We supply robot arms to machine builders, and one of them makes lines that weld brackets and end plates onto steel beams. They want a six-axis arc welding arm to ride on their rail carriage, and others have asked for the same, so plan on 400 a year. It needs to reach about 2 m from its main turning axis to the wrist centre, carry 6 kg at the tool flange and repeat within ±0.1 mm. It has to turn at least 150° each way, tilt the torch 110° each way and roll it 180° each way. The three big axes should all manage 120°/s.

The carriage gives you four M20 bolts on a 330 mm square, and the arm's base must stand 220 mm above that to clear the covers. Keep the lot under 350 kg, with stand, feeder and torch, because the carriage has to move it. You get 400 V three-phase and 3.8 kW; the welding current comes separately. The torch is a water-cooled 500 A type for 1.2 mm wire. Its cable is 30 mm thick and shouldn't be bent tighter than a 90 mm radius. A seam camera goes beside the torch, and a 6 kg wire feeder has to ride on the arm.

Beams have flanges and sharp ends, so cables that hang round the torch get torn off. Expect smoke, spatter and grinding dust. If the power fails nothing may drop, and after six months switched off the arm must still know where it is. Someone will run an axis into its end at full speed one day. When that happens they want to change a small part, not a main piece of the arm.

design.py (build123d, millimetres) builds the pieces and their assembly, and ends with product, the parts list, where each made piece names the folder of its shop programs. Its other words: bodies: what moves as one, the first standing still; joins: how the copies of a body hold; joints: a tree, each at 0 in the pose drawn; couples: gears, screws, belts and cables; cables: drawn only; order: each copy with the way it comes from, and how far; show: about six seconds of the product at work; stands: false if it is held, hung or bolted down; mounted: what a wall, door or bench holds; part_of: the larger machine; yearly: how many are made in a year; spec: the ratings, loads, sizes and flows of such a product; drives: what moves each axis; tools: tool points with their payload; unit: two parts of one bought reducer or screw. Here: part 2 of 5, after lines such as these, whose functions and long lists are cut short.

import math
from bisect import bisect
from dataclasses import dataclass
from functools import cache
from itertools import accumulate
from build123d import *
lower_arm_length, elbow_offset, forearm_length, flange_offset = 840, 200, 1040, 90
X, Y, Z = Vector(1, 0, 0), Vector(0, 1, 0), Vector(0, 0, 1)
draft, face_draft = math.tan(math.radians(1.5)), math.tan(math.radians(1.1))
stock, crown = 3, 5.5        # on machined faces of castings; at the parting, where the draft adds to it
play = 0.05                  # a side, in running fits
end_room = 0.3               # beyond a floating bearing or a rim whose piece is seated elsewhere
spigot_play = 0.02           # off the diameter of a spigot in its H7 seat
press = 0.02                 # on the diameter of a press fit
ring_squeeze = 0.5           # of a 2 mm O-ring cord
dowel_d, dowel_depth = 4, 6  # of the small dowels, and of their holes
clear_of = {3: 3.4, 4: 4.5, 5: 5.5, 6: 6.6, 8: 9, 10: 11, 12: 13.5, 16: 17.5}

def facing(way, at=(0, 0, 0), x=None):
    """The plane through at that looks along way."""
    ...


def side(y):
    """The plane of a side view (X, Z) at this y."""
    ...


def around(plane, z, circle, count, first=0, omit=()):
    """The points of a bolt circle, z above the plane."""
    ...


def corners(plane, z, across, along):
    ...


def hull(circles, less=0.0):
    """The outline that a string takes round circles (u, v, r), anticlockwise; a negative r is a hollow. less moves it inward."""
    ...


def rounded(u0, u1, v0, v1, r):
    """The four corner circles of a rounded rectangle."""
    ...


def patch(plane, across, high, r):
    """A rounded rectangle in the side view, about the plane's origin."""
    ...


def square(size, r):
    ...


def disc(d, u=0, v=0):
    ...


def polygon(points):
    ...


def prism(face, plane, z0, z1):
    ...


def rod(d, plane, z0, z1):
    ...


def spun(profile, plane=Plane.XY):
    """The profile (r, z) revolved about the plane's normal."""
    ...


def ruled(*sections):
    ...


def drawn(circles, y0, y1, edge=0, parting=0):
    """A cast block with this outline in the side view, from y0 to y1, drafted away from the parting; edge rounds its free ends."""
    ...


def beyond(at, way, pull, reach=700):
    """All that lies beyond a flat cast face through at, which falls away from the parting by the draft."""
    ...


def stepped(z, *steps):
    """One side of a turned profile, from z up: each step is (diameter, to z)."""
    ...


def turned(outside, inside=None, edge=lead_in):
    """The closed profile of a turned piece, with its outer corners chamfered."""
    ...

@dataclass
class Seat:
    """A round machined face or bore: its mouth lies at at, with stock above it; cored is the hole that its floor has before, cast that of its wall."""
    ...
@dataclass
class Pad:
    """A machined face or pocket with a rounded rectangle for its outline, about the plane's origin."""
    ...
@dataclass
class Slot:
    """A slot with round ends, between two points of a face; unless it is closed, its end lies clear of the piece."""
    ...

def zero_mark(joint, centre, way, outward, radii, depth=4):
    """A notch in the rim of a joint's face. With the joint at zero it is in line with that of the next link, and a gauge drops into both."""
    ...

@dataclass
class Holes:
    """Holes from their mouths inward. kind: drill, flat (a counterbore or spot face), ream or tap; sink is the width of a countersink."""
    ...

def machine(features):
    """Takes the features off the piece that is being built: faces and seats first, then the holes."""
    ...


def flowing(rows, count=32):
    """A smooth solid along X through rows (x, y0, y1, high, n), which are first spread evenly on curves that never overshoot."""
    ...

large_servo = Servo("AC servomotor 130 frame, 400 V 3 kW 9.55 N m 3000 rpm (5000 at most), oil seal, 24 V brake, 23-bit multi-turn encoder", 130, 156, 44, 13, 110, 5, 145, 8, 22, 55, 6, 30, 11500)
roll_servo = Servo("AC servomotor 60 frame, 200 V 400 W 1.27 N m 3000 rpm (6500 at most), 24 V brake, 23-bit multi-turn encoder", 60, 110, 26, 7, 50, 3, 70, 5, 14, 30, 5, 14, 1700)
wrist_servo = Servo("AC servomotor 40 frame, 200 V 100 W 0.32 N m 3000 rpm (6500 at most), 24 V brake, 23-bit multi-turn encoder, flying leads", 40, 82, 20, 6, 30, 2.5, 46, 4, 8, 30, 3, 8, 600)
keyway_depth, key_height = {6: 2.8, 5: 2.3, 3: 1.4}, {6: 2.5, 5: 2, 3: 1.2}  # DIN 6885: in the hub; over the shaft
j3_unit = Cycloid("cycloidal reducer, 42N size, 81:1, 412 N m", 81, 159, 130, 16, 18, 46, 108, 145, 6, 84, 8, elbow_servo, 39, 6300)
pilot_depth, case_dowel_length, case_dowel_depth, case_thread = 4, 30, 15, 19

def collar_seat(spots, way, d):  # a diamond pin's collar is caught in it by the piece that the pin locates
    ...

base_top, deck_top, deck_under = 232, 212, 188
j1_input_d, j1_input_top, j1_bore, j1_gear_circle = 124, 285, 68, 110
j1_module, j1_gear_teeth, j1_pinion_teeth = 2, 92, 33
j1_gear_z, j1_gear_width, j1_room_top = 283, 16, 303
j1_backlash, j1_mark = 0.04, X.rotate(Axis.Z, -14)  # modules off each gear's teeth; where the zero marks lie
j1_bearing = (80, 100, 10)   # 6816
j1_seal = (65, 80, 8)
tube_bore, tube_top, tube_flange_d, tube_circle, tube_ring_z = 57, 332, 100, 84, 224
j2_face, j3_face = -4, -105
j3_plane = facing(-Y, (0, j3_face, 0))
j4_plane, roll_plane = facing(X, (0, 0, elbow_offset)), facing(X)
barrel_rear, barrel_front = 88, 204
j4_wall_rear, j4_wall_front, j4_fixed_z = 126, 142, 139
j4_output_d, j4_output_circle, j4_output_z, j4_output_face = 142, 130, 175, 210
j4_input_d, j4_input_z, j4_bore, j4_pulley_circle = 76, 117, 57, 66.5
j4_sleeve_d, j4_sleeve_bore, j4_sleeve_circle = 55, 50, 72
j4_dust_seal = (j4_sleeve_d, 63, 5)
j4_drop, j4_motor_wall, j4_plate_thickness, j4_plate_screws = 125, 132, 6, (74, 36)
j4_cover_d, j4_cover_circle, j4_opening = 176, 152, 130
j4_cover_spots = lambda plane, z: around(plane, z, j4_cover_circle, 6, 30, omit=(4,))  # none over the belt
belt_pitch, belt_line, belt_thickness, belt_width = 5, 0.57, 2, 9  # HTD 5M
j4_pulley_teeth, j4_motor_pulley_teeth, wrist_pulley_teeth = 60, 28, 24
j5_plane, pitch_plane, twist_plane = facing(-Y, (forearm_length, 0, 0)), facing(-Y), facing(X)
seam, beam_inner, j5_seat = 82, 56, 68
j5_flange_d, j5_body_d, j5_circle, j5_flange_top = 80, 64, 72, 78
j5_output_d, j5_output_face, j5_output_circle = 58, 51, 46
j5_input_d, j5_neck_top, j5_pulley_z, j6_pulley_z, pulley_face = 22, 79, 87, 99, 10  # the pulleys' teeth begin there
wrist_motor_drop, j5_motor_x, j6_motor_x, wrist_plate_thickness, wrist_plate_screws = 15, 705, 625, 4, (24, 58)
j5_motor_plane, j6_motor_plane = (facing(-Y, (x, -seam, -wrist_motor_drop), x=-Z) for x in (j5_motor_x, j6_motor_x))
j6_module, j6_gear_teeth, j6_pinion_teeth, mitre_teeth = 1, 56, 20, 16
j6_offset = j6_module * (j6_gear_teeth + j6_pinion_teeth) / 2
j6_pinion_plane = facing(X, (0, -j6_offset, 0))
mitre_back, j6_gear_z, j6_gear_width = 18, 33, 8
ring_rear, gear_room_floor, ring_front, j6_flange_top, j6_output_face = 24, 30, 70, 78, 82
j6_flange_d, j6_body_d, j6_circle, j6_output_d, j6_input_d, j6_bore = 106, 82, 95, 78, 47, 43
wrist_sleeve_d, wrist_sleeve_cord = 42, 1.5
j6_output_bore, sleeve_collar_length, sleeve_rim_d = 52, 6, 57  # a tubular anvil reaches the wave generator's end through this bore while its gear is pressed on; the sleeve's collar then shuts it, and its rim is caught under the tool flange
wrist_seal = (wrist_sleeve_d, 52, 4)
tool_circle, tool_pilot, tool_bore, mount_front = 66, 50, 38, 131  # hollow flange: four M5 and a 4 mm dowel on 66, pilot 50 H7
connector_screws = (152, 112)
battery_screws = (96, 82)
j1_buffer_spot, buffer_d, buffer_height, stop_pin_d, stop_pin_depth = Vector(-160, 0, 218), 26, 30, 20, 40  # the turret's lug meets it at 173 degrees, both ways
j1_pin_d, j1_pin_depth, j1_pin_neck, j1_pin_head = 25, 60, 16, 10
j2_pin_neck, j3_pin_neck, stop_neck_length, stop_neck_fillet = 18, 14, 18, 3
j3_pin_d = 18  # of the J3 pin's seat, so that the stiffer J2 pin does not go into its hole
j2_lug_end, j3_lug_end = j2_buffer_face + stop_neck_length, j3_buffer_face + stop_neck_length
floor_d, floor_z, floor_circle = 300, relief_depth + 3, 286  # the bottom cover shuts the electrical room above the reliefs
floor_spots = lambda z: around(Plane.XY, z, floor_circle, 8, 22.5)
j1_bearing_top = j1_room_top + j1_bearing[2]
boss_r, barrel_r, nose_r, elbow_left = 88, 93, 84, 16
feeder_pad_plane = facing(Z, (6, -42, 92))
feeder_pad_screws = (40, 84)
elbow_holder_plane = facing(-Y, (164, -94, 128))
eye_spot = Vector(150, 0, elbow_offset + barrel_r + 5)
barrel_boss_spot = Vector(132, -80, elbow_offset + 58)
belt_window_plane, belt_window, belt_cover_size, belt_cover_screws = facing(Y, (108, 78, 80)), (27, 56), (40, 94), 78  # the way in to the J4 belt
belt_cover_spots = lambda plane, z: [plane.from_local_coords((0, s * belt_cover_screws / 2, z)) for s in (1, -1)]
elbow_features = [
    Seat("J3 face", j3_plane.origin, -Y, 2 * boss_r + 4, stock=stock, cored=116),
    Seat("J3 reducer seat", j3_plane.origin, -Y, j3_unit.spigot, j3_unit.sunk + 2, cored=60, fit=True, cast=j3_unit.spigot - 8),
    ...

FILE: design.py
@cache
def elbow_body():
    lobe = lambda r, less: hull([(-38, 52, 23 - less), (0, 51, 23 - less), (38, 52, 23 - less), (0, elbow_offset, r)])
    with BuildPart() as body:
        add(ruled(*(facing(X, (x, 0, 0)) * lobe(r, less) for x, r, less in ((barrel_rear - 8, barrel_r - 7, 6), (barrel_rear + 4, barrel_r, 0), (156, barrel_r, 0), (barrel_front + 7, nose_r - 1, 0)))))
        add([beyond((barrel_rear - 6, 0, 0), -X, Y), beyond((barrel_front + 5, 0, 0), X, Y)], mode=Mode.SUBTRACT)
        add(drawn([(0, 0, boss_r - 3), (146, 58, 44)], -80, elbow_left - 2, 10))
        add(spun([(0, -elbow_left), (boss_r - 1, -elbow_left), (boss_r, 0), (boss_r - 3, stock - j3_face), (0, stock - j3_face)], side(0)))
        add(drawn([(152, 64, 40), (160, 150, 42)], -78, 0, 12))
        add(drawn(rounded(124, 203, 108, 148, 10), elbow_holder_plane.origin.Y - stock, 0))
        add(drawn(rounded(-28, 40, 40, feeder_pad_plane.origin.Z + 5, 6), -98, elbow_left - 6))
        add(spun([(0, -14), (15, -14), (12, 1), (0, 1)], facing(Z, eye_spot)).cut(beyond(eye_spot, Z, Y)))
        add(drawn(rounded(108, 126, elbow_offset + 80, elbow_offset + barrel_r + 3, 3), -10, 28, 2))  # the pad behind it
        add(spun([(0, -22), (11, -22), (9, 0), (0, 0)], facing(-Y, barrel_boss_spot)))
        add(drawn(patch(belt_window_plane, *belt_cover_size, 8), 30, belt_window_plane.origin.Y + stock))
        wedge = [(-115, 41, 5), (-89, 28, -8), (-75, 18, 5), (-22, 84, 5), (-115, 65, 5)]  # the rear lug: its root is filleted, and its back rises to the feeder's pad
        add([drawn(rounded(76, 124, 4, 34, 5), j3_lug_end, -76), drawn(wedge, j3_lug_end, elbow_left - 4)])  # stop J3 at 85 and -103 degrees
    return body.part


@cache
def elbow_cores():
    """The room of the J3 drive, and that of the J4 drive with its belt room and motor pocket."""
    seat, bore, z = j3_unit.spigot / 2 - stock, j4_output_d / 2 - 1, elbow_offset - j4_drop
    floor = -j3_unit.servo_gap - stock
    j3 = spun([(0, 40), (seat - 1, 40), (seat, 0), (seat, -j3_unit.sunk + 1), (32, -j3_unit.sunk + 1), (32, floor), (71, floor), (74, j3_face), (72, j3_face - 65), (0, j3_face - 65)], j3_plane)
    with BuildPart() as j4:
        add(spun([(0, barrel_rear - 40), (j4_opening / 2 - stock, barrel_rear - 40), (j4_opening / 2 - stock, j4_wall_rear - stock), (40, j4_wall_rear - stock), (40, j4_wall_front + stock), (bore, j4_wall_front + stock), (bore, 250), (0, 250)], j4_plane))
        add(prism(hull([(-34, z - 22, 12), (34, z - 22, 12), (0, elbow_offset, 58)]), facing(X), barrel_rear + 3, j4_wall_rear - 4))
        add(drawn(patch(belt_window_plane, *belt_window, 6), 30, belt_window_plane.origin.Y + 40))
        add(prism(hull(rounded(-53, 53, z - 38, z + 38, 12)), facing(X), j4_motor_wall + stock, barrel_front + 8))
        add(drawn([(84, -22, 8), (114, -2, 8), (114, 76, 8), (30, 76, 6)], -71, 5).cut(rod(2 * boss_r - 10, side(0), -20, 90)))  # hollows the link between them
        add(drawn(rounded(barrel_front + 5.5, 249, z - 40, z + 70, 6), -55, 55))
        add([beyond((barrel_rear - 39, 0, 0), -X, Y), beyond((249.5, 0, 0), X, Y)], mode=Mode.SUBTRACT)
    return [j3, j4.part]


def make_elbow_housing():
    with BuildPart() as elbow:
        add(elbow_body())
        add(elbow_cores(), mode=Mode.SUBTRACT)
        machine(elbow_features)
    return elbow.part


# ---------------------------------------------------------------- forearm: aluminium, heat-treated, parted at z = 0
collar_r, collar_face, forearm_wall = 77, barrel_front + 2, 6
tube_rows = [(228, -61, 61, 61, 2), (300, -62, 62, 62, 2), (500, -66, 66, 66, 2.1), (580, -73, 67, 72, 2.7), (715, -74, 65, 73, 3),
             (750, -74, 48, 73, 3), (790, -74, 10, 72, 3), (825, -74, -14, 68, 3), (870, -74, -28, 60, 3)]
room_rows = [(222, -55, 55, 55, 2), (300, -56, 56, 56, 2), (500, -60, 60, 60, 2.1), (580, -66, 61, 65, 2.7), (712, -67, 59, 66, 3), (745, -67, 42, 66, 3), (783, -66, 5, 62, 3), (812, -64, -24, 52, 3)]
neck_x, head_half = forearm_length - 75, 70


def beam_outline(rear, rear_low, rear_high, front, high, less):
    """The side view of the beam that carries the wrist: head, neck and the rounded square round J5."""
    end = [(forearm_length + u * 9, v * 9, 46 - less) for u, v in ((-1, -1), (1, -1), (1, 1), (-1, 1))]
    return [(rear, rear_low, 18), (862, -front, high - front), (neck_x, -127, -80 - less), *end, (neck_x, 127, -80 - less), (862, front, high - front), (rear, rear_high, 18)]


seam_outline = beam_outline(568, -48, 48, 10, head_half, 0)
cover_spots = [Vector(x, -seam, s * z) for x, z in ((625, 59), (745, 60), (880, 58), (neck_x + 22, 34)) for s in (1, -1)]
wrist_motor_planes = [facing(-Y, p.origin) for p in (j5_motor_plane, j6_motor_plane)]
motor_window, motor_window_shift = (58, 46), 4
# The torch cable runs in a tube, from J4 to a bulkhead that shuts the motors' room off from the arc
guide_d, guide_wall, guide_grip, guide_hole, bulkhead = 45, 2, 1, 50, (733, 740)
guide_rear, guide_front = Vector(248, 0, 14), Vector(bulkhead[1], 20, 33)  # the faces that its two bushes lie on
mouth_outline, mouth_rim, mouth_x = [(20, -22, 28), (23, 0, 27), (guide_front.Y, guide_front.Z, 28.5), (17, 0, 27)], 4, 754
# The wrist motors' leads come out through a split bush under the side cover, and are plugged in there; the motors' own leads go back in through a window
lead_window_x, lead_window_z, wrist_socket_spots = 702, 35, [Vector(626, -seam, z) for z in (42, 29)]
lead_bush_hole, lead_bush_sunk = 25, 12  # the sockets pass through the hole before the bush is fitted
lead_bush_plane = facing(-Y, (582, lead_bush_sunk - seam, lead_window_z))
beam_holes = Holes("top holes", "tap", [Vector(870, y, 69.5) for y in (-72, -56)], Z, 4, 6, stock=1)
j5_mark_radii = (39, 62)
forearm_features = [
    Seat("collar face", X * collar_face, -X, 2 * collar_r + 4, stock=6, cored=90),
    Seat("J4 output seat", X * collar_face, -X, j4_output_d + 2 * play, pilot_depth, cored=90, fit=True),
    zero_mark("J4", X * collar_face, -X, Z, (j4_output_d / 2 - 2, collar_r + 5), 3),
    Holes("J4 output screws", "tap", around(roll_plane, j4_output_face, j4_output_circle, 12, 15), -X, 5, 12),
    Pad("cover face", facing(-Y, (815, -seam, 0)), 620, 164, 32, stock=6),
    *(Pad("motor window", facing(-Y, p.origin - X * motor_window_shift), *motor_window, 5, 24) for p in wrist_motor_planes),
    Pad("lead window", facing(-Y, (lead_window_x, -seam, lead_window_z)), 28, 26, 5, 33),
    Seat("lead bush pocket", lead_bush_plane.offset(lead_bush_sunk).origin, -Y, lead_bush_hole + 11, lead_bush_sunk),
    Seat("lead bush hole", lead_bush_plane.origin, -Y, lead_bush_hole, 21),
    Holes("socket screws", "tap", wrist_socket_spots, -Y, 3, 7),
    Seat("J5 flange room", j5_plane.offset(seam).origin, -Y, j5_flange_d + 1, seam - j5_seat),
    Seat("J5 reducer seat", j5_plane.offset(j5_seat).origin, -Y, j5_body_d, j5_seat - beam_inner + 1, fit=True),
    Holes("J5 reducer screws", "tap", around(j5_plane, j5_seat, j5_circle, 8, 22.5), -Y, 3, 7),
    Holes("motor plate screws", "tap", [s for p in wrist_motor_planes for s in corners(p, 0, *wrist_plate_screws)], -Y, 4, 7),
    Holes("cover screws", "tap", cover_spots, -Y, 4, 9),
    Seat("wrist face", j5_plane.offset(beam_inner).origin, Y, 222, stock=8),
    zero_mark("J5", j5_plane.offset(beam_inner).origin, Y, Z, j5_mark_radii, 3), beam_holes]


@cache
def forearm_body():
    with BuildPart() as body:
        add(flowing(tube_rows))
        add(spun([(0, collar_face - 7), (collar_r, collar_face - 7), (collar_r, 224), (collar_r - 3, 230), (67, 235), (63.5, 242), (59, 256), (0, 256)], roll_plane).cut(beyond((collar_face - 5, 0, 0), -X, Z)))
        add(prism(hull(mouth_outline, -mouth_rim), facing(X), bulkhead[0] - 20, mouth_x + 1).cut(beyond((mouth_x, 0, 0), X, Z)))  # the rim of the mouth
        beam = prism(hull(seam_outline), side(0), 18, seam + 8)
        plan = lambda z, less: Plane.XY.offset(z) * hull([(520, -120, 20), (1140, -120, 20), (1140, -beam_inner - 16, 20), (938, -beam_inner + 24, -20), (880, -42, 20), (520, -42, 20)], less)
        add(beam & ruled(plan(-76, 14), plan(-60, 60 * draft), plan(0, 0), plan(60, 60 * draft), plan(76, 14)))
        add(beyond((800, -seam - 5, 0), -Y, Z), mode=Mode.SUBTRACT)
    return body.part


@cache
def forearm_core():
    """The room of the tube and head; one print lies in the collar, the other in the mouth where the torch cable leaves."""
    with BuildPart() as core:
        add(flowing(room_rows))
        add(rod(96, roll_plane, 150, 240).cut(beyond((151, 0, 0), -X, Z)))
        add(prism(hull(mouth_outline), facing(X), bulkhead[0] + 1, 860).cut(beyond((859, 0, 0), X, Z)))
        add(ruled(*(side(y) * hull([(770, -36, 24), (x, -22, 36), (x, 22, 36), (770, 36, 24)]) for y, x in ((-31, 842), (-68, 862)))))  # its front leans with the beam's inner face
        add(rod(4 * head_half, roll_plane, *bulkhead), mode=Mode.SUBTRACT)
        add(rod(guide_hole, facing(-X, guide_front), 0, bulkhead[1] - bulkhead[0]))
    return core.part


def make_forearm():
    with BuildPart() as forearm:
        add(forearm_body())
        add(forearm_core(), mode=Mode.SUBTRACT)
        machine(forearm_features)
    return forearm.part


# ---------------------------------------------------------------- side cover over the wrist belts: aluminium, parted at its rim
cover_lip, cover_top, cap_top, cover_wall, cover_head_seat, cover_parting = 92, 118, 122, 4, 91, seam - 2
crown_outline = beam_outline(616, -28, 6, 14, 52, 10)
grip_length, grip_spots = 24, [Vector(x, -cover_lip - 2, s * z) for x, z in ((590, 65.5), (840, 69)) for s in (1, -1)]  # cast pads that the vises hold; small flats are left of them
cover_features = [
    Pad("rim", facing(Y, (822, -seam, 0)), 600, 164, 32, stock=2),
    Holes("screw holes", "drill", cover_spots, Y, clear_of[4], cover_head_seat - seam, through=True),
    Holes("counterbores", "flat", [p - Y * (cover_head_seat - seam) for p in cover_spots], -Y, 8, 0, stock=cover_top - cover_head_seat),
    *(Slot("gripping pad", *(p + Vector(s * grip_length / 2, 0, math.copysign(8, p.Z)) for s in (1, -1)), -Y, 16, cover_lip + 2.5 - seam, closed=True) for p in grip_spots)]


def cover_shell(wall):
    """The cover's faceted skin, or with wall the room inside it."""
    cap = [(forearm_length + u, v, r) for u, v, r in square(107, 44.5)]
    skin = ruled(side(-cover_parting) * hull(seam_outline, wall), side(-cover_lip + wall / 2) * hull(seam_outline, wall + 0.4), side(wall - cover_top) * hull(crown_outline, wall * 0.8))
    return skin.fuse(ruled(*(side(y) * hull(cap, less + wall) for y, less in ((-seam - 4, 0), (5 - cap_top + wall, 1), (wall - cap_top, 5)))))


@cache
def cover_body():
    pad = lambda p: rounded(p.X - grip_length / 2, p.X + grip_length / 2, *sorted(math.copysign(z, p.Z) for z in (abs(p.Z) - 2, head_half + 1.5)), 1)
    with BuildPart() as body:
        add(cover_shell(0))
        add([drawn(pad(p), -cover_lip, 0.5 - cover_parting, 0, -cover_parting) for p in grip_spots])
    return body.part


@cache
def cover_core():
    """The room for the belts, less the bosses of the screws, on its print."""
    boss = lambda p, y, r: side(y) * hull([(p.X, z, r) for z in (p.Z, p.Z + math.copysign(20, p.Z))])
    with BuildPart() as core:
        add(cover_shell(cover_wall))
        add([ruled(boss(p, 1 - cover_parting, 6), boss(p, -cap_top, 7.5)) for p in cover_spots], mode=Mode.SUBTRACT)
        add(ruled(side(-cover_parting) * hull(seam_outline), side(25 - cover_parting) * hull(seam_outline, 1.5)))
    return core.part


def make_side_cover():
    with BuildPart() as cover:
        add(cover_body())
        add(cover_core(), mode=Mode.SUBTRACT)
        machine(cover_features)
    return cover.part


# ---------------------------------------------------------------- wrist body: aluminium, heat-treated, parted at z = 0
wrist_disc_r, wrist_ring_r, wrist_outer, wrist_inner, wrist_head_seat = 46, 54, beam_inner - 2, 22, 28
mitre_room_d, small_bearing, shaft_bearing = 32, (6, 19, 6), (8, 16, 5)  # 626, open, and 688, sealed
wrist_spots = lambda z: around(pitch_plane, z, j5_output_circle, 6, omit=(0,))
j6_spots = lambda z: around(twist_plane, z, j6_circle, 8, 22.5)
wrist_dowel_spot = around(pitch_plane, j5_output_face, j5_output_circle, 1, 150)[0]
j6_pinion_room_d, pinion_shoulder_d = 24, 16
retainer_screws = [Vector(8, v) for v in (17, -17)]  # from the pinion's axis
retainer_plane = j6_pinion_plane.offset(gear_room_floor)
retainer_spots = [retainer_plane.from_local_coords(p) for p in retainer_screws]
# Grease goes in at the mitre gears, through the pinion's bearings, and out beside the spur gears
wrist_plug_d, wrist_plug_thread = 6, 6
wrist_plug_planes = [facing(-Z, (0, -j6_offset, 2 - wrist_disc_r)), facing(Y, (j6_gear_z + j6_gear_width / 2, wrist_ring_r - 2, 0))]
wrist_features = [
    Seat("outer face", pitch_plane.offset(wrist_outer).origin + X * 12, -Y, 130, stock=5),
    Seat("J5 output seat", pitch_plane.offset(wrist_outer).origin, -Y, j5_output_d, wrist_outer - j5_output_face, fit=True),
    Seat("mitre room", pitch_plane.offset(j5_output_face).origin, -Y, mitre_room_d, j5_output_face - wrist_inner + 2, fit=True),
    zero_mark("J5", pitch_plane.offset(wrist_outer).origin, -Y, Z, (j5_mark_radii[0], wrist_disc_r + 5), 3),
    Holes("J5 output screws", "drill", wrist_spots(j5_output_face), -Y, clear_of[5], j5_output_face - wrist_head_seat, through=True),
    collar_seat([wrist_dowel_spot], -Y, dowel_d), Holes("dowel", "ream", [wrist_dowel_spot], -Y, dowel_d, dowel_depth),
    Holes("counterbores", "flat", wrist_spots(wrist_head_seat), Y, 9.5, 0, stock=wrist_head_seat - wrist_inner + 1),
    Seat("front face", X * ring_front, X, 2 * wrist_ring_r + 4, stock=5, cored=70),
    zero_mark("J6", X * ring_front, X, Z, (wrist_ring_r - 3, wrist_ring_r + 5)),
    Seat("J6 reducer seat", X * ring_front, X, j6_body_d, ring_front - gear_room_floor, cored=34, fit=True),
    Seat("seal seat", X * gear_room_floor, X, wrist_seal[1], wrist_seal[2] + 0.5, cored=34, fit=True),
    Seat("sleeve hole", X * gear_room_floor, X, j6_bore, 12, cored=34),
    Seat("pinion room", j6_pinion_plane.offset(ring_front).origin, X, j6_pinion_room_d, ring_front - gear_room_floor),
    Holes("shaft hole", "drill", [retainer_plane.origin], X, pinion_shoulder_d, gear_room_floor - 10, through=True),
    Seat("pinion bearing seat", retainer_plane.origin, X, small_bearing[1] - press / 2, gear_room_floor - mitre_back, cored=pinion_shoulder_d, fit=True),
    Holes("retainer screws", "tap", retainer_spots, X, 3, 7),
    *(f for p, wall in zip(wrist_plug_planes, (29, 11)) for f in (
        Holes("plug seat", "flat", [p.origin], p.z_dir, 11, 0, stock=3), Holes("grease plug", "tap", [p.origin], p.z_dir, wrist_plug_d, wrist_plug_thread + 2),
        Holes("grease way", "drill", [p.origin], p.z_dir, 4, wall, through=True))),
    Holes("J6 reducer screws", "tap", j6_spots(ring_front), X, 3, 8)]


@cache
def wrist_body():
    with BuildPart() as body:
        arm = prism(hull([(0, 0, wrist_disc_r), (36, 0, 33)]), side(0), wrist_inner - 3, wrist_outer + 6)
        add(arm.cut(beyond((0, -wrist_outer - 4, 0), -Y, Z), beyond((0, 1 - wrist_inner, 0), Y, Z)))
        ring = spun([(0, ring_rear - 4), (34, ring_rear - 4), (48, ring_rear + 1), (wrist_ring_r, ring_rear + 10), (wrist_ring_r, ring_front + 6), (0, ring_front + 6)], twist_plane)
        add(ring.cut(beyond((ring_rear - 2, 0, 0), -X, Z), beyond((ring_front + 4, 0, 0), X, Z)))
    return body.part


@cache
def wrist_core():
    core = spun([(0, -8), (18, -8), (18, gear_room_floor + stock), (j6_body_d / 2 - stock, gear_room_floor + stock), (j6_body_d / 2 - stock, ring_front + 35), (0, ring_front + 35)], twist_plane)
    return core.cut(beyond((-7, 0, 0), -X, Z), beyond((ring_front + 34, 0, 0), X, Z))


def make_wrist_body():
    with BuildPart() as wrist:
        add(wrist_body())
        add(wrist_core(), mode=Mode.SUBTRACT)
        machine(wrist_features)
    return wrist.part


# ---------------------------------------------------------------- turned pieces, each about its own Z
def radial(z, r):
    """The mouth of a set screw's hole, on +X."""
    return [Vector(r, 0, z)]


def keyway(bore, key, z0, z1):
    return prism(polygon([(0, -key / 2), (bore / 2 + keyway_depth[key], -key / 2), (bore / 2 + keyway_depth[key], key / 2), (0, key / 2)]), Plane.XY, z0, z1)


def tooth_outline(module, teeth, backlash):
    """Involute teeth of 20 degrees, one of them on +X."""
    pitch_r, pressure = module * teeth / 2, math.radians(20)
    base_r, tip_r, root_r = pitch_r * math.cos(pressure), pitch_r + module, pitch_r - 1.25 * module
    involute = lambda a: math.tan(a) - a
    half = lambda r: (math.pi * module / 2 - backlash) / (2 * pitch_r) + involute(pressure) - involute(math.acos(min(base_r / r, 1)))
    at = lambda r, a: (r * math.cos(a), r * math.sin(a))
    low, edges = max(base_r, root_r), []
    radii = (low, (low + tip_r) / 2, tip_r)
    for k in range(teeth):
        a, step = math.tau * k / teeth, math.tau / teeth
        edges += [Edge.make_three_point_arc(*(at(r, a - half(r)) for r in radii)),
                  Edge.make_three_point_arc(at(tip_r, a - half(tip_r)), at(tip_r, a), at(tip_r, a + half(tip_r))),
                  Edge.make_three_point_arc(*(at(r, a + half(r)) for r in radii[::-1])),
                  Edge.make_three_point_arc(at(root_r, a + half(root_r)), at(root_r, a + step / 2), at(root_r, a + step - half(root_r)))]
        if low > root_r:
            edges += [Edge.make_line(at(root_r, a + s * half(low)), at(low, a + s * half(low))) for s in (1, -1)]
    return Face(Wire(edges))


def tooth_gaps(module, teeth, backlash, z0, z1):
    return prism(disc(module * (teeth + 4)) - tooth_outline(module, teeth, backlash * module), Plane.XY, z0, z1)


def pulley_d(teeth):
    return round(teeth * belt_pitch / math.pi - 2 * belt_line, 2)


def belt_grooves(teeth, z0, z1):
    """The round-bottomed grooves of an HTD 5M pulley, none of them on +X."""
    r = pulley_d(teeth) / 2
    groove = prism(hull([(r - groove_depth + groove_width / 2, 0, groove_width / 2), (r + 0.6, 0, groove_width / 2)]), Plane.XY, z0, z1)
    return [Rot(0, 0, 360 * (k + 0.5) / teeth) * groove for k in range(teeth)]


j6_backlash, groove_width, groove_depth, pulley_flange = 0.06, 3.1, 2.15, 1.2


def lathe_piece(profile, features=(), cuts=()):
    with BuildPart() as piece:
        revolve(Plane.XZ * polygon(profile), Axis.Z)
        for cut in cuts:
            add(cut, mode=Mode.SUBTRACT)
        machine(features)
    return piece.part


def recess(root, z0, z1, ramp=False):
    """A groove; with ramp its lower side slopes at 45 degrees."""
    return spun([(root / 2, z0), (root / 2 + 3, z0 - 3 * ramp), (root / 2 + 3, z1), (root / 2, z1)])


tube_length = tube_top - deck_under
tube_mouth, mouth_length = 55, 30
tube_profile = turned(stepped(-5, (tube_flange_d, 0), (j1_seal[0] - spigot_play, tube_length)), stepped(-5, (tube_bore, tube_length - mouth_length), (tube_mouth, tube_length)), 1)
tube_groove = (j1_seal[0] - 2 * (2 - ring_squeeze), tube_ring_z - deck_under - 1.35, tube_ring_z - deck_under + 1.35)  # root, from, to
tube_features = [Holes("screw holes", "drill", around(Plane.XY, -5, tube_circle, 4, 45), -Z, clear_of[5], 5, through=True)]


def make_cable_tube():
    return lathe_piece(tube_profile, tube_features, [recess(*tube_groove)])


# Six fingers snap under the tube's mouth: their barbs lead in at 30 degrees and let go at 45
liner_length, liner_bore, liner_barb, liner_lead, liner_fingers = mouth_length + 4, 51, 0.4, 2, 6
barb_d = tube_mouth + 2 * liner_barb
liner_tip = (round(barb_d / 2 - liner_lead * math.tan(math.radians(30)), 2), -liner_length)
liner_profile = turned([liner_tip, *stepped(liner_lead - liner_length, (barb_d, 0), (j1_seal[0] - 1, 3))], stepped(-liner_length, (liner_bore, 3)), 0.8)
liner_waist = (tube_mouth - 2 * play, -mouth_length, 0)
liner_slits = [Slot("slit", a, b, -Z, 6, 28) for a, b in zip(*(around(Plane.XY, -liner_length, d, liner_fingers) for d in (liner_bore - 2, barb_d + 8)))]


def make_tube_liner():
    return lathe_piece(liner_profile, liner_slits, [recess(*liner_waist, ramp=True)])


stop_pin_length, stop_pin_seat = stop_pin_depth + buffer_height, stop_pin_d + 0.03  # p6 in its H7 hole
stop_pin_profile = turned(stepped(0, (stop_pin_seat, stop_pin_length)), edge=1.5)
j3_pin_profile = turned(stepped(0, (j3_pin_d + press, stop_pin_depth), (stop_pin_seat, stop_pin_length)), edge=1.5)  # its head takes the same buffer
stop_pin_groove = (stop_pin_depth - stop_neck_fillet, stop_pin_depth + stop_neck_length)  # from, to: the neck's lower fillet lies inside the hole
stop_pin_features = [Holes("thread that draws it out", "tap", [Z * stop_pin_length], Z, 8, 12)]


def make_stop_pin(neck, profile=stop_pin_profile):
    groove = hull(rounded(neck / 2, stop_pin_d, *stop_pin_groove, stop_neck_fillet))
    return lathe_piece(profile, stop_pin_features, [Solid.revolve(Plane.XZ * groove, 360, Axis.Z)])


j1_pin_length, j1_pin_seat = j1_pin_depth + buffer_height, j1_pin_d - spigot_play  # it slides home on retaining compound, and so leaves the grey iron unstrained
j1_pin_profile = turned(stepped(0, (j1_pin_seat, j1_pin_depth), (stop_pin_d, j1_pin_length)), edge=1)
j1_pin_groove = (j1_pin_neck, j1_pin_depth, j1_pin_length - j1_pin_head)
j1_pin_features = [Holes("thread that draws it out", "tap", [Z * j1_pin_length], Z, 8, 10)]


def make_j1_stop_pin():
    return lathe_piece(j1_pin_profile, j1_pin_features, [recess(*j1_pin_groove)])


j1_hub_top = j1_bearing_top - j1_gear_z
j1_gear_profile = turned(stepped(0, (j1_module * (j1_gear_teeth + 2), j1_gear_width), (86, j1_room_top - j1_gear_z), (j1_bearing[0], j1_hub_top)),
                         stepped(0, (j1_input_d, j1_input_top - j1_gear_z), (j1_bore, j1_hub_top)), 0.3)
j1_gear_seat = j1_gear_width - 5.5
j1_gear_features = [Holes("counterbores", "flat", around(Plane.XY, j1_gear_width, j1_gear_circle, 6), Z, 10, j1_gear_width - j1_gear_seat),
                    Holes("screw holes", "drill", around(Plane.XY, j1_gear_seat, j1_gear_circle, 6), Z, clear_of[5], j1_gear_seat, through=True)]


def make_j1_gear():
    return lathe_piece(j1_gear_profile, j1_gear_features, [tooth_gaps(j1_module, j1_gear_teeth, j1_backlash, 0, j1_gear_width)])


j1_pinion_z, j1_pinion_width, j1_pinion_length, j1_pinion_hub = j1_gear_z - 1, 18, 58, 40
j1_pinion_profile = turned(stepped(0, (j1_module * (j1_pinion_teeth + 2), j1_pinion_width), (j1_pinion_hub, j1_pinion_length)), stepped(0, (large_servo.shaft, j1_pinion_length)), 0.3)
j1_pinion_features = [Holes("set screw", "tap", radial(44, j1_pinion_hub / 2), X, 6, 8, through=True)]


def make_j1_pinion():
    return lathe_piece(j1_pinion_profile, j1_pinion_features, [tooth_gaps(j1_module, j1_pinion_teeth, j1_backlash, 0, j1_pinion_width), keyway(large_servo.shaft, large_servo.key, 0, j1_pinion_length)])


j4_pulley_z, j4_pulley_length, j4_flange_top = 104, 15, 1.7
j4_pulley_profile = turned(stepped(0, (102, j4_flange_top), (pulley_d(j4_pulley_teeth), j4_pulley_length)), stepped(0, (j4_bore, j4_input_z - j4_pulley_z), (j4_input_d, j4_pulley_length)), 0.3)

j4_pulley_features = [Holes("screw holes", "drill", around(Plane.XY, 0, j4_pulley_circle, 6), -Z, clear_of[4], j4_input_z - j4_pulley_z, through=True)]


def make_j4_pulley():
    return lathe_piece(j4_pulley_profile, j4_pulley_features, [belt_grooves(j4_pulley_teeth, j4_flange_top, j4_pulley_length + 1)])


j4_hub_z, j4_hub_length, j4_hub_d, j4_motor_pulley_length = 4, 14, 28, 27.5  # from the motor's flange
j4_motor_pulley_profile = turned(stepped(0, (j4_hub_d, j4_hub_length), (48, j4_hub_length + pulley_flange), (pulley_d(j4_motor_pulley_teeth), j4_motor_pulley_length)),
                                 stepped(0, (roll_servo.shaft, j4_motor_pulley_length)), 0.3)
j4_motor_pulley_features = [Holes("set screw", "tap", radial(7, j4_hub_d / 2), X, 4, 6, through=True)]


def make_j4_motor_pulley():
    return lathe_piece(j4_motor_pulley_profile, j4_motor_pulley_features,
                       [belt_grooves(j4_motor_pulley_teeth, j4_hub_length + pulley_flange, j4_motor_pulley_length + 1), keyway(roll_servo.shaft, roll_servo.key, 0, j4_motor_pulley_length)])


# The wrist's pulleys are keyed; the set screw lies in a hub beside the teeth, and bears on the key
wrist_hub_d, wrist_hub, wrist_flange_d = 22, 6, 42
wrist_teeth_z = wrist_hub + pulley_flange
pulley_length = wrist_teeth_z + pulley_face
wrist_pulley_profile = turned(stepped(0, (wrist_hub_d, wrist_hub), (wrist_flange_d, wrist_teeth_z), (pulley_d(wrist_pulley_teeth), pulley_length)), stepped(0, (wrist_servo.shaft, pulley_length)), 0.3)
j5_pulley_profile = turned(stepped(0, (wrist_flange_d, wrist_teeth_z), (pulley_d(wrist_pulley_teeth), pulley_length)), stepped(0, (j5_input_d, pulley_length)), 0.3)
wrist_pulley_features, j5_pulley_features = ([Holes("set screw", "tap", radial(wrist_hub / 2, hub / 2), X, 3, (hub - bore) / 2 - 1, through=True)] for hub, bore in ((wrist_hub_d, wrist_servo.shaft), (wrist_flange_d, j5_input_d)))


def wrist_pulley_cuts(bore):
    return [belt_grooves(wrist_pulley_teeth, wrist_teeth_z, pulley_length + 1), keyway(bore, wrist_servo.key, 0, pulley_length)]


def make_wrist_pulley():
    return lathe_piece(wrist_pulley_profile, wrist_pulley_features, wrist_pulley_cuts(wrist_servo.shaft))


def make_j5_pulley():
    return lathe_piece(j5_pulley_profile, j5_pulley_features, wrist_pulley_cuts(j5_input_d))


j4_cover_thickness = 9
wrist_leads_d, wrist_clip_at = 12, Vector(40, -34)  # holds the wrist motors' leads where they enter J4
j4_cover_profile = turned(stepped(-j4_cover_thickness, (j4_cover_d, 0), (j4_opening - 2 * play, 3)), stepped(-j4_cover_thickness, (j4_dust_seal[1], j4_dust_seal[2] - j4_cover_thickness), (j4_bore, -2), (j4_opening - 10, 3)), 1)
j4_cover_features = [Holes("counterbores", "flat", j4_cover_spots(Plane.XY, -j4_cover_thickness), -Z, 10, 5),
                     Holes("screw holes", "drill", j4_cover_spots(Plane.XY, 5 - j4_cover_thickness), -Z, clear_of[5], j4_cover_thickness - 5, through=True),
                     Holes("clip screw", "tap", [wrist_clip_at - Z * j4_cover_thickness], -Z, 6, j4_cover_thickness - 2, through=True)]


def make_j4_cover():
    return lathe_piece(j4_cover_profile, j4_cover_features)


j4_sleeve_length = j4_output_face - barrel_rear + j4_cover_thickness + 3
j4_sleeve_profile = turned(stepped(-j4_sleeve_length, (j4_sleeve_d, 0), (84, 5)), stepped(-j4_sleeve_length, (j4_sleeve_bore, 5)), 0.8)
j4_sleeve_features = [Holes("screw holes", "drill", around(Plane.XY, 5, j4_sleeve_circle, 4, 45), Z, clear_of[4], 5, through=True)]


def make_j4_sleeve():
    return lathe_piece(j4_sleeve_profile, j4_sleeve_features)


# Each mitre gear slides onto its seat on retaining compound, and a spring pin across it carries the torque
mitre_seat, mitre_hub, mitre_pin_d, mitre_pin_length, mitre_pin_z = small_bearing[0] - spigot_play, 13, 2, 12, 11.5


def cross_hole(d, z):
    return Holes("cross pin", "ream", radial(z, d / 2), X, mitre_pin_d, d, through=True)


j5_input_top = j5_pulley_z + pulley_face
j6_shaft_z, j6_shaft_end, j6_shaft_seat = j6_offset + 7, j6_pulley_z + 17, shaft_bearing[0] + press / 2
j5_input_floor = j5_input_top - shaft_bearing[2]
j6_shaft_bearings = (j6_offset + mitre_back, j5_input_floor + end_room)  # the first locates the shaft
j6_shaft_profile = turned(stepped(j6_shaft_z, (mitre_seat, j6_shaft_bearings[0]), (j6_shaft_seat, j6_shaft_bearings[0] + shaft_bearing[2]), (10, j6_shaft_bearings[1]), (j6_shaft_seat, j6_shaft_end)), edge=0.3)
key_length, key_sunk = 14, wrist_servo.key - key_height[wrist_servo.key]  # the wrist motors' key, so that one pulley fits all three shafts
key_plane = facing(X, (shaft_bearing[0] / 2, 0, j6_shaft_end - 1 - key_length / 2), x=Z)
j6_shaft_features = [cross_hole(small_bearing[0], j6_offset + mitre_pin_z),
                     Slot("keyseat", *(key_plane.origin + Z * s * (key_length - wrist_servo.key) / 2 for s in (-1, 1)), X, wrist_servo.key, key_sunk, closed=True)]


def make_j6_shaft():
    return lathe_piece(j6_shaft_profile, j6_shaft_features)


j6_pinion_start, j6_pinion_shaft = 7, mitre_seat  # it slides into its bearings
j6_pinion_profile = turned(stepped(j6_pinion_start, (j6_pinion_shaft, gear_room_floor), (9, j6_gear_z), (j6_module * (j6_pinion_teeth + 2), j6_gear_z + j6_gear_width)), edge=0.2)
j6_pinion_features = [cross_hole(small_bearing[0], mitre_pin_z)]


def make_j6_pinion():
    return lathe_piece(j6_pinion_profile, j6_pinion_features, [tooth_gaps(j6_module, j6_pinion_teeth, j6_backlash, j6_gear_z, j6_gear_z + j6_gear_width)])


j6_gear_profile = turned(stepped(0, (j6_module * (j6_gear_teeth + 2), j6_gear_width)), stepped(0, (j6_input_d, j6_gear_width)), 0.2)


def make_j6_gear():
    return lathe_piece(j6_gear_profile, (), [tooth_gaps(j6_module, j6_gear_teeth, j6_backlash, 0, j6_gear_width)])


wrist_sleeve_length, flange_thick = j6_output_face - ring_rear, flange_offset - j6_output_face
wrist_sleeve_profile = turned(stepped(-wrist_sleeve_length, (wrist_sleeve_d, -sleeve_collar_length), (j6_output_bore - 2 * play, end_room), (sleeve_rim_d, 2), (j6_bore + 2 * press, flange_thick - 3)), stepped(-wrist_sleeve_length, (tool_bore, flange_thick - 3)), 0.6)


def make_wrist_sleeve():
    return lathe_piece(wrist_sleeve_profile)


# The liner covers the sleeve's rim with a flare and turns with the torch. It holds the torch cable to one side, and each thin lead lies in a flute of its own
torch_cable_d, torch_cable_offset, flute_width, flute_r, flute_angles = 30, 2.5, 5, 15.5, (300, 270, 240)
wrist_liner_collar, wrist_liner_length = 5, 14
wrist_liner_nose, wrist_liner_taper = 39.5, 3.5  # it leads the sleeve through the lip of the wrist's shaft seal
wrist_liner_profile = turned([(wrist_liner_nose / 2, -wrist_liner_collar), *stepped(wrist_liner_taper - wrist_liner_collar, (wrist_sleeve_d, 0), (tool_bore + 0.1, wrist_liner_length))],
                             [(19.3, -wrist_liner_collar), (17, -1), (12, 8), (12, wrist_liner_length)], 0.3)
wrist_liner_features = [Seat("cable way", Vector(0, torch_cable_offset, wrist_liner_length), Z, torch_cable_d + 1, wrist_liner_length + wrist_liner_collar - 1),
                        *(Slot("flute", *(Vector(r, 0, wrist_liner_length).rotate(Axis.Z, a) for r in (flute_r, 9)), Z, flute_width, wrist_liner_length + wrist_liner_collar - 2) for a in flute_angles)]


def make_wrist_liner():
    return lathe_piece(wrist_liner_profile, wrist_liner_features)


tool_spots = lambda z: around(Plane.XY, z, tool_circle, 4, 45)
tool_flange_profile = turned(stepped(-2, (84, flange_thick)), stepped(-2, (j6_output_d, 0), (sleeve_rim_d + 0.4, 2), (j6_bore, flange_thick - 3), (tool_pilot, flange_thick)), 0.4)
tool_flange_features = [Holes("counterbores", "flat", around(Plane.XY, flange_thick, tool_circle, 8, 22.5), Z, 8, 4.4),
                        Holes("screw holes", "drill", around(Plane.XY, flange_thick - 4.4, tool_circle, 8, 22.5), Z, clear_of[4], flange_thick - 4.4, through=True),
                        Holes("tool screws", "tap", tool_spots(flange_thick), Z, 5, flange_thick, through=True),
                        Holes("tool dowel", "ream", [Vector(tool_circle / 2, 0, flange_thick)], Z, dowel_d, flange_thick, through=True),
                        zero_mark("J6", Z * flange_thick, Z, Y, (40, 46), 6)]


def make_tool_flange():
    return lathe_piece(tool_flange_profile, tool_flange_features)


mount_length, mount_d, mount_flat = mount_front - flange_offset, 80, 37
camera_arm_spots, camera_arm_dowels = (11, 31), ((-9, 8), (9, 33))  # along the mount; across and along
mount_dowel_spots = [Vector(x, -mount_flat, z) for x, z in camera_arm_dowels]
torch_dowel_spot = around(Plane.XY, mount_length, tool_circle, 1, -110)[0]
torch_mount_profile = turned(stepped(-2.8, (tool_pilot - play, 0), (mount_d, mount_length)), stepped(-2.8, (j6_bore, mount_length - 3), (tool_pilot, mount_length)))
torch_mount_features = [Holes("screw holes", "drill", tool_spots(0), -Z, clear_of[5], mount_length, through=True),
                        Holes("dowel", "ream", [Vector(tool_circle / 2, 0, 0)], -Z, dowel_d, 5),
                        Holes("torch dowel", "ream", [torch_dowel_spot], Z, dowel_d, dowel_depth),
                        collar_seat(mount_dowel_spots[1:], -Y, dowel_d), Holes("camera arm dowels", "ream", mount_dowel_spots, -Y, dowel_d, dowel_depth),
                        *(Pad("window", facing(way, way * (mount_d / 2) + Z * 22, x=Z), 26, 22, 4.5, 25) for way in (-X, Y, X)),
                        Pad("camera flat", facing(-Y, (0, -mount_flat, mount_length / 2), x=Z), mount_length + 20, 40, 4.5, stock=mount_d / 2 - mount_flat),
                        Holes("camera arm screws", "tap", [Vector(0, -mount_flat, z) for z in camera_arm_spots], -Y, 5, 11)]


def make_torch_mount():
    return lathe_piece(torch_mount_profile, torch_mount_features)


guide_way = (guide_front - guide_rear).normalized()
guide_plane, guide_length = facing(guide_way, guide_rear - guide_way * 10), 508


def make_guide_tube():
    with BuildPart() as tube:
        extrude(disc(guide_d) - disc(guide_d - 2 * guide_wall), guide_length, dir=Z)
    return tube.part


# ---------------------------------------------------------------- plates, flat on XY
sheet, panel = 3, 6
socket_at, socket_screws, signal_socket_at, earth_at = (0, 22), (103, 32), (-34, -28), (36, -28)  # rectangular connector, size 16B


def plate_piece(face, thickness, features=()):
    with BuildPart() as piece:
        extrude(face, thickness, dir=Z)
        machine(features)
    return piece.part


def screw_holes(size, spots):
    return [disc(clear_of[size], p.X, p.Y) for p in spots]


def slots(size, spots, along, length=4):
    return [hull([(*list(p + along * s * length / 2)[:2], clear_of[size] / 2) for s in (-1, 1)]) for p in spots]


socket_plane = Plane.XY.shift_origin((*socket_at, 0))
signal_plane = Plane.XY.shift_origin((*signal_socket_at, 0))
connector_plate_features = [Holes("socket screws", "tap", corners(socket_plane, panel, *socket_screws), Z, 4, panel, through=True),
                            Holes("encoder socket screws", "tap", corners(signal_plane, panel, 26, 26), Z, 3, panel, through=True),
                            Holes("earth screw", "tap", [Vector(*earth_at, panel)], Z, 6, panel, through=True)]


def connector_plate_outline():
    return hull(rounded(-85, 85, -68, 68, 8)) - screw_holes(5, corners(Plane.XY, 0, *connector_screws)) - Pos(*socket_at) * hull(rounded(-43, 43, -17.5, 17.5, 3)) - disc(26, *signal_socket_at)


def make_connector_plate():
    return plate_piece(connector_plate_outline(), panel, connector_plate_features)


board_size, board_corner, board_thickness, board_screws, board_y = (72, 32), 2, 1.6, (64, 24), 17
standoff_height, battery_y, battery_tabs = 8, -18, 66
board_plane = Plane.XY.shift_origin((0, board_y, 0))
battery_cover_features = [Holes("stand-offs", "ream", corners(board_plane, sheet, *board_screws), Z, 4.2, sheet, through=True),
                          Holes("battery screws", "tap", [Vector(s * battery_tabs / 2, battery_y, sheet) for s in (1, -1)], Z, 3, sheet, through=True)]


def battery_cover_outline():
    return hull(rounded(-55, 55, -48, 48, 8)) - screw_holes(4, corners(Plane.XY, 0, *battery_screws))


def make_battery_cover():
    return plate_piece(battery_cover_outline(), sheet, battery_cover_features)


def bottom_cover_outline():
    return disc(floor_d) - screw_holes(5, floor_spots(0))


def make_bottom_cover():
    return plate_piece(bottom_cover_outline(), sheet)


def make_battery_board():
    outline = hull(rounded(-board_size[0] / 2, board_size[0] / 2, -board_size[1] / 2, board_size[1] / 2, board_corner))
    return plate_piece(outline - [disc(3.2, p.X, p.Y) for p in corners(Plane.XY, 0, *board_screws)], board_thickness)


j4_plate_features = [Holes("motor screws", "tap", around(Plane.XY, j4_plate_thickness, roll_servo.circle, 4, 45), Z, 5, j4_plate_thickness, through=True)]


def j4_plate_outline():  # the slots tension the belt
    return hull(rounded(-46, 46, -32, 32, 8)) - disc(roll_servo.spigot + 0.3) - slots(5, corners(Plane.XY, 0, *j4_plate_screws), Y)


def make_j4_motor_plate():
    return plate_piece(j4_plate_outline(), j4_plate_thickness, j4_plate_features)


wrist_plate_features = [Holes("motor screws", "drill", around(Plane.XY, wrist_plate_thickness, wrist_servo.circle, 4, 45), Z, clear_of[4], wrist_plate_thickness, through=True, sink=9)]


def wrist_plate_outline():  # the slots tension the belt, and it covers the window over all their length
    half = motor_window[0] / 2 + 3
    return hull(rounded(-half - motor_window_shift, half - motor_window_shift, -35.5, 35.5, 5)) - disc(wrist_servo.spigot + 0.3) - slots(4, corners(Plane.XY, 0, *wrist_plate_screws), X)


def make_wrist_motor_plate():
    return plate_piece(wrist_plate_outline(), wrist_plate_thickness, wrist_plate_features)


def belt_cover_outline():
    return hull(patch(Plane.XY, *belt_cover_size, 8), 1) - screw_holes(4, belt_cover_spots(Plane.XY, 0))


def make_belt_cover():
    return plate_piece(belt_cover_outline(), sheet)


guide_plate_thickness, lead_gap, lead_gap_top = 8, 28, -15
guide_plate_x = guide_rear.X - guide_plate_thickness
guide_spacer_length = guide_plate_x - j4_output_face - 5
guide_spots = lambda plane, z: around(plane, z, j4_sleeve_circle, 4, 45, omit=(0, 1))
guide_plate_features = [Holes("screw holes", "drill", guide_spots(Plane.XY, 0), -Z, clear_of[4], guide_plate_thickness, through=True)]


def guide_plate_outline():  # carries the guide tube's rear end; the wrist motors' leads slide and twist in the gap below it
    gap = hull([(0, lead_gap_top - lead_gap / 2 - v, lead_gap / 2) for v in (0, 30)])
    return disc(88) - disc(guide_hole, guide_rear.Y, guide_rear.Z) - gap


def make_guide_plate():
    return plate_piece(guide_plate_outline(), guide_plate_thickness, guide_plate_features)


retainer_thickness = 2


def retainer_outline():  # holds the outer rings of the J6 pinion's bearings against the mitre's thrust
    return disc(j6_pinion_room_d - 1.5) + hull([(p.X, p.Y, 4) for p in retainer_screws]) - disc(pinion_shoulder_d) - screw_holes(3, retainer_screws)


def make_pinion_retainer():
    return plate_piece(retainer_outline(), retainer_thickness)


feeder_x, feeder_y, feeder_z, feeder_split = (-330, -35), (-113, 40), (108, 335), -26
bracket_thickness, bracket_flange, bracket_left, bracket_right, bracket_rear, bracket_front, flange_front = 6, 36, 22, -102, -318, 42, -100
feeder_spots = [Vector(x, y, 0) for x in (-290, -130) for y in (-84, -6)]
bracket_spots = [Vector(p.X, p.Y, 0) for p in corners(feeder_pad_plane, 0, *feeder_pad_screws)]


def bracket_outline(flange=0):
    """The feeder bracket's flat; flange is how far the blank runs on where it is bent down."""
    outline = hull(rounded(bracket_rear, bracket_front, bracket_right, bracket_left, 10)) + polygon([(bracket_rear, 0), (flange_front, 0), (flange_front, bracket_left + flange), (bracket_rear, bracket_left + flange)])
    relief = hull([(flange_front + 3, y, 3) for y in (bracket_left - 3, bracket_left + 9)])
    return outline - relief - screw_holes(8, bracket_spots + feeder_spots)


def bent_leg(radius, thickness, angle, leg):
    """The section of a bend and its leg that leave the origin along +X and turn toward -Y; the sheet lies from y = 0 to thickness."""
    at = lambda r, a, on=0: (r * math.sin(a) + on * math.cos(a), r * math.cos(a) - radius - on * math.sin(a))
    a, outer = math.radians(angle), radius + thickness
    return Face(Wire([Edge.make_three_point_arc(at(radius, 0), at(radius, a / 2), at(radius, a)), Edge.make_line(at(radius, a), at(radius, a, leg)),
                      Edge.make_line(at(radius, a, leg), at(outer, a, leg)), Edge.make_line(at(outer, a, leg), at(outer, a)),
                      Edge.make_three_point_arc(at(outer, a), at(outer, a / 2), at(outer, 0)), Edge.make_line(at(outer, 0), at(radius, 0))]))


def make_feeder_bracket():
    with BuildPart() as bracket:
        extrude(bracket_outline(), bracket_thickness, dir=Z)
        extrude(facing(X, (bracket_rear, bracket_left, 0)) * bent_leg(bracket_thickness, bracket_thickness, 90, bracket_flange), flange_front - bracket_rear, dir=X)
    return bracket.part


bush_flange, feeder_washer = 3, (6.4, 18, 1.6)
insulator_thickness = feeder_z[0] - feeder_pad_plane.origin.Z - bracket_thickness
insulator_features = [Holes("screw holes", "drill", feeder_spots, -Z, clear_of[6], insulator_thickness, through=True)]


def insulator_outline():  # keeps the welding current off the arm
    return hull(rounded(-310, -110, -102, 12, 10))


def make_feeder_insulator():
    return plate_piece(insulator_outline(), insulator_thickness, insulator_features)


camera_x, camera_half, camera_drop = (240, 306), 64, (57, 112)
camera_arm_step, camera_arm_x = 45, (flange_offset + 3, 324)
camera_spots = [Vector(x, y, 0) for x in (252, 294) for y in (-46, 46)]
camera_dowel_spots = [Vector(sum(camera_x) / 2, y, -camera_drop[0]) for y in (-46, 46)]
arm_dowel_spots = [Vector(flange_offset + x, y, -mount_flat) for y, x in camera_arm_dowels]
camera_pin_pairs = arm_dowel_spots, camera_dowel_spots  # a round dowel and a diamond pin each
camera_arm_outline = [(camera_arm_x[0] + 8, -12, 8), (150, -32, 10), (225, -48, 8), (camera_arm_x[1] - 8, -48, 8), (camera_arm_x[1] - 8, 48, 8), (225, 48, 8), (150, 32, 10), (camera_arm_x[0] + 8, 12, 8)]
camera_arm_features = [
    Pad("step", facing(Z, (mount_front + 110, 0, -camera_arm_step)), 228, 140, 8, stock=camera_arm_step - mount_flat),
    Holes("mount screws", "drill", [Vector(flange_offset + x, 0, -mount_flat) for x in camera_arm_spots], Z, clear_of[5], camera_drop[0] - mount_flat, through=True),
    Holes("camera screws", "drill", [p - Z * camera_arm_step for p in camera_spots], Z, clear_of[5], camera_drop[0] - camera_arm_step, through=True),
    Holes("mount dowels", "ream", arm_dowel_spots, Z, dowel_d, dowel_depth + 1),
    Holes("camera dowels", "ream", [Vector(p.X, p.Y, -camera_arm_step) for p in camera_dowel_spots], Z, dowel_d, camera_drop[0] - camera_arm_step, through=True),
    collar_seat(camera_dowel_spots[1:], -Z, dowel_d)]


def make_camera_arm():
    with BuildPart() as arm:
        extrude(Plane.XY.offset(-camera_drop[0]) * hull(camera_arm_outline), camera_drop[0] - mount_flat, dir=Z)
        machine(camera_arm_features)
    return arm.part


# The shield is the camera's shutter: it lies shut over both windows, and swings open on the edge away from the torch
shield_thickness, shield_half, shield_tail, shield_gap, shutter_swing = 1.5, 62, 40, 0.5, 115
shutter_axis = Vector(camera_x[1] - 5, 0, 5 - camera_drop[1])
shield_plane = facing(X, (camera_x[1] + shield_gap, 0, shutter_axis.Z))
shield_spots = [Vector(s * (shield_tail - 10), 0, 0) for s in (-1, 1)]


def shield_outline():
    top = camera_drop[1] - camera_drop[0] - 6
    return hull(rounded(-shield_half, shield_half, 6, top, 3)) + hull(rounded(-shield_tail, shield_tail, -5, 12, 2)) - screw_holes(4, shield_spots)


def make_spatter_shield():
    return plate_piece(shield_outline(), shield_thickness)


# ---------------------------------------------------------------- bought: motors
def tapped(spots, way, size, depth):
    return Holes("tapped", "tap", spots, way, size, depth, through=True)


def octagon(size):
    return polygon([Vector(size / 2, size / 2 * math.tan(math.pi / 8) * s).rotate(Axis.Z, a) for a in range(0, 360, 90) for s in (-1, 1)])


def servo_holes(m):
    spots = around(Plane.XY, 0, m.circle, 4, 45)
    return [Holes("flange", "drill", spots, Z, clear_of[m.screw], m.flange, through=True) if m.frame > 40 else tapped(spots, Z, m.screw, m.flange)]


def power_plug_at(m):
    return Vector(0, -m.frame / 2 - m.plug, -m.body * 0.72)


def signal_plug_at(m):
    return Vector(0, -m.frame / 2 - m.plug * 0.6, -m.body - m.cap / 2)


def make_motor_stator(m):
    """Housing, windings and power plug."""
    with BuildPart() as motor:
        extrude(hull(square(m.frame, m.frame * 0.09)), m.flange, dir=-Z)
        extrude(Plane.XY.offset(-m.flange) * octagon(m.frame - 0.6), m.body - m.flange, dir=-Z)
        add([prism(disc(2 * m.frame) - octagon(m.frame - 2), Plane.XY, -m.body * f - 1.5, -m.body * f) for f in (0.2, 0.86)], mode=Mode.SUBTRACT)  # seams of the end shields
        add(rod(m.spigot - spigot_play, Plane.XY, 0, m.spigot_height))
        add(prism(hull(rounded(-0.09 * m.frame, 0.09 * m.frame, -0.62 * m.body, -0.38 * m.body, 1)), facing(X), m.frame / 2 - 1, m.frame / 2 + 0.2))  # rating plate
        plug = facing(-Y, (0, -m.frame / 2 + 2, power_plug_at(m).Z))
        add([prism(hull(square(m.plug * 1.3, 2)), plug, 0, 2 + m.plug * 0.3), rod(m.plug, plug, 0, 2 + m.plug)])
        add(spun([(0, m.spigot_height), (m.shaft / 2 + play, m.spigot_height), (m.shaft / 2 + play, -0.14 * m.body + play), (0.28 * m.frame, -0.14 * m.body + play), (0.28 * m.frame, -0.66 * m.body - play),
                  (m.shaft / 2 + play, -0.66 * m.body - play), (m.shaft / 2 + play, -0.76 * m.body), (0.38 * m.frame, -0.76 * m.body), (0.38 * m.frame, -m.body), (0, -m.body)]), mode=Mode.SUBTRACT)
        machine(servo_holes(m))
    return motor.part


def shaft_key(d, key, z0, z1):
    return prism(hull([(0, z, key / 2 - 0.01) for z in (z0 + key / 2, z1 - key / 2)]), facing(X), d / 2 - 1, d / 2 + key_height[key])


def make_motor_rotor(m):
    """Shaft and magnets, with the key on +X."""
    with BuildPart() as rotor:
        revolve(Plane.XZ * polygon(turned(stepped(-m.body - m.cap / 2, (m.shaft, -0.66 * m.body), (0.56 * m.frame - 1, -0.14 * m.body), (m.shaft, m.spigot_height), (m.shaft - 0.01, m.shaft_length)))), Axis.Z)
        add(shaft_key(m.shaft, m.key, m.spigot_height + 2, m.shaft_length - 2))
    return rotor.part


def make_motor_brake(m):
    return lathe_piece(turned(stepped(-m.body, (0.76 * m.frame, -0.76 * m.body)), stepped(-m.body, (m.shaft + 1, -0.76 * m.body))))


def make_motor_encoder(m):
    """The encoder in its cap, with its plug."""
    with BuildPart() as encoder:
        revolve(Plane.XZ * polygon(turned(stepped(-m.body - m.cap, (0.72 * m.frame, -m.body - m.cap * 0.2), (0.9 * m.frame, -m.body)), edge=0.06 * m.frame)), Axis.Z)
        add(rod(m.plug * 0.7, facing(-Y, (0, 0, signal_plug_at(m).Z)), 0.3 * m.frame, -signal_plug_at(m).Y))
        add(rod(m.shaft + 1, Plane.XY, -m.body - m.cap / 2 - 1, -m.body), mode=Mode.SUBTRACT)
    return encoder.part


# ---------------------------------------------------------------- bought: reducers. A bearing (r, z, width, height) lies half in the fixed part and half in the output
def race(r, z, width, height, room=0.0):
    return spun([(r - width / 2 - room, z - room), (r + width / 2 + room, z - room), (r + width / 2 + room, z + height + room), (r - width / 2 - room, z + height + room)])


def seal_room(seal, z):
    bore, outside, width = seal
    return race((bore + outside) / 4, z, (outside - bore) / 2, width)


def ring_groove(d, z):
    """For a 2 mm O-ring on a spigot of this diameter, about z."""
    return race(d / 2, z - 1.35, 2 * (2 - ring_squeeze), 2.7)


def make_output_bearing(bearing):
    return lathe_piece(turned(stepped(0, (2 * bearing[0] + bearing[2], bearing[3])), stepped(0, (2 * bearing[0] - bearing[2], bearing[3])), 0.3))


def cycloid_bearings(u):
    return [(u.output / 2, z, 12, 11) for z in (3 - u.sunk + 2, u.length - 26)]


def cycloid_seal(u):
    return (u.output / 2 + 3, u.length - 14, 6, 6)


def cycloid_case_holes(u):
    return [Holes("flange", "drill", u.case_spots(Plane.XY, u.thick), Z, clear_of[u.case_screw], u.thick, through=True),
            Holes("dowel", "ream", u.dowel_spots(Plane.XY, u.thick), Z, u.case_screw, u.thick, through=True)]


def cycloid_output_holes(u):
    return [tapped(u.output_spots(Plane.XY, u.length), Z, u.output_screw, 2 * u.output_screw + 3)]


def make_cycloid_case(u):
    profile = turned(stepped(-u.sunk, (u.spigot - spigot_play, 0), (u.flange, u.thick), (u.spigot - 2, u.length - 8)), stepped(-u.sunk, (u.output + 1, u.length - 8)))
    return lathe_piece(profile, cycloid_case_holes(u), [[*(race(*b) for b in cycloid_bearings(u)), race(*cycloid_seal(u)), ring_groove(u.spigot, -u.sunk / 2)]])


def make_cycloid_output(u):
    """The carrier, with the crankshafts and discs that ride in it."""
    profile = turned(stepped(1 - u.sunk, (u.output - spigot_play, u.length)), stepped(1 - u.sunk, (u.servo.shaft + 15, u.length - 20), (u.servo.shaft + 22.1, u.length - 10), (u.servo.shaft + 4, u.length)))
    return lathe_piece(profile, cycloid_output_holes(u), [[*(race(*b, play) for b in cycloid_bearings(u)), race(u.output / 4, u.length - 2 + ring_squeeze, 2.7, 3)]])
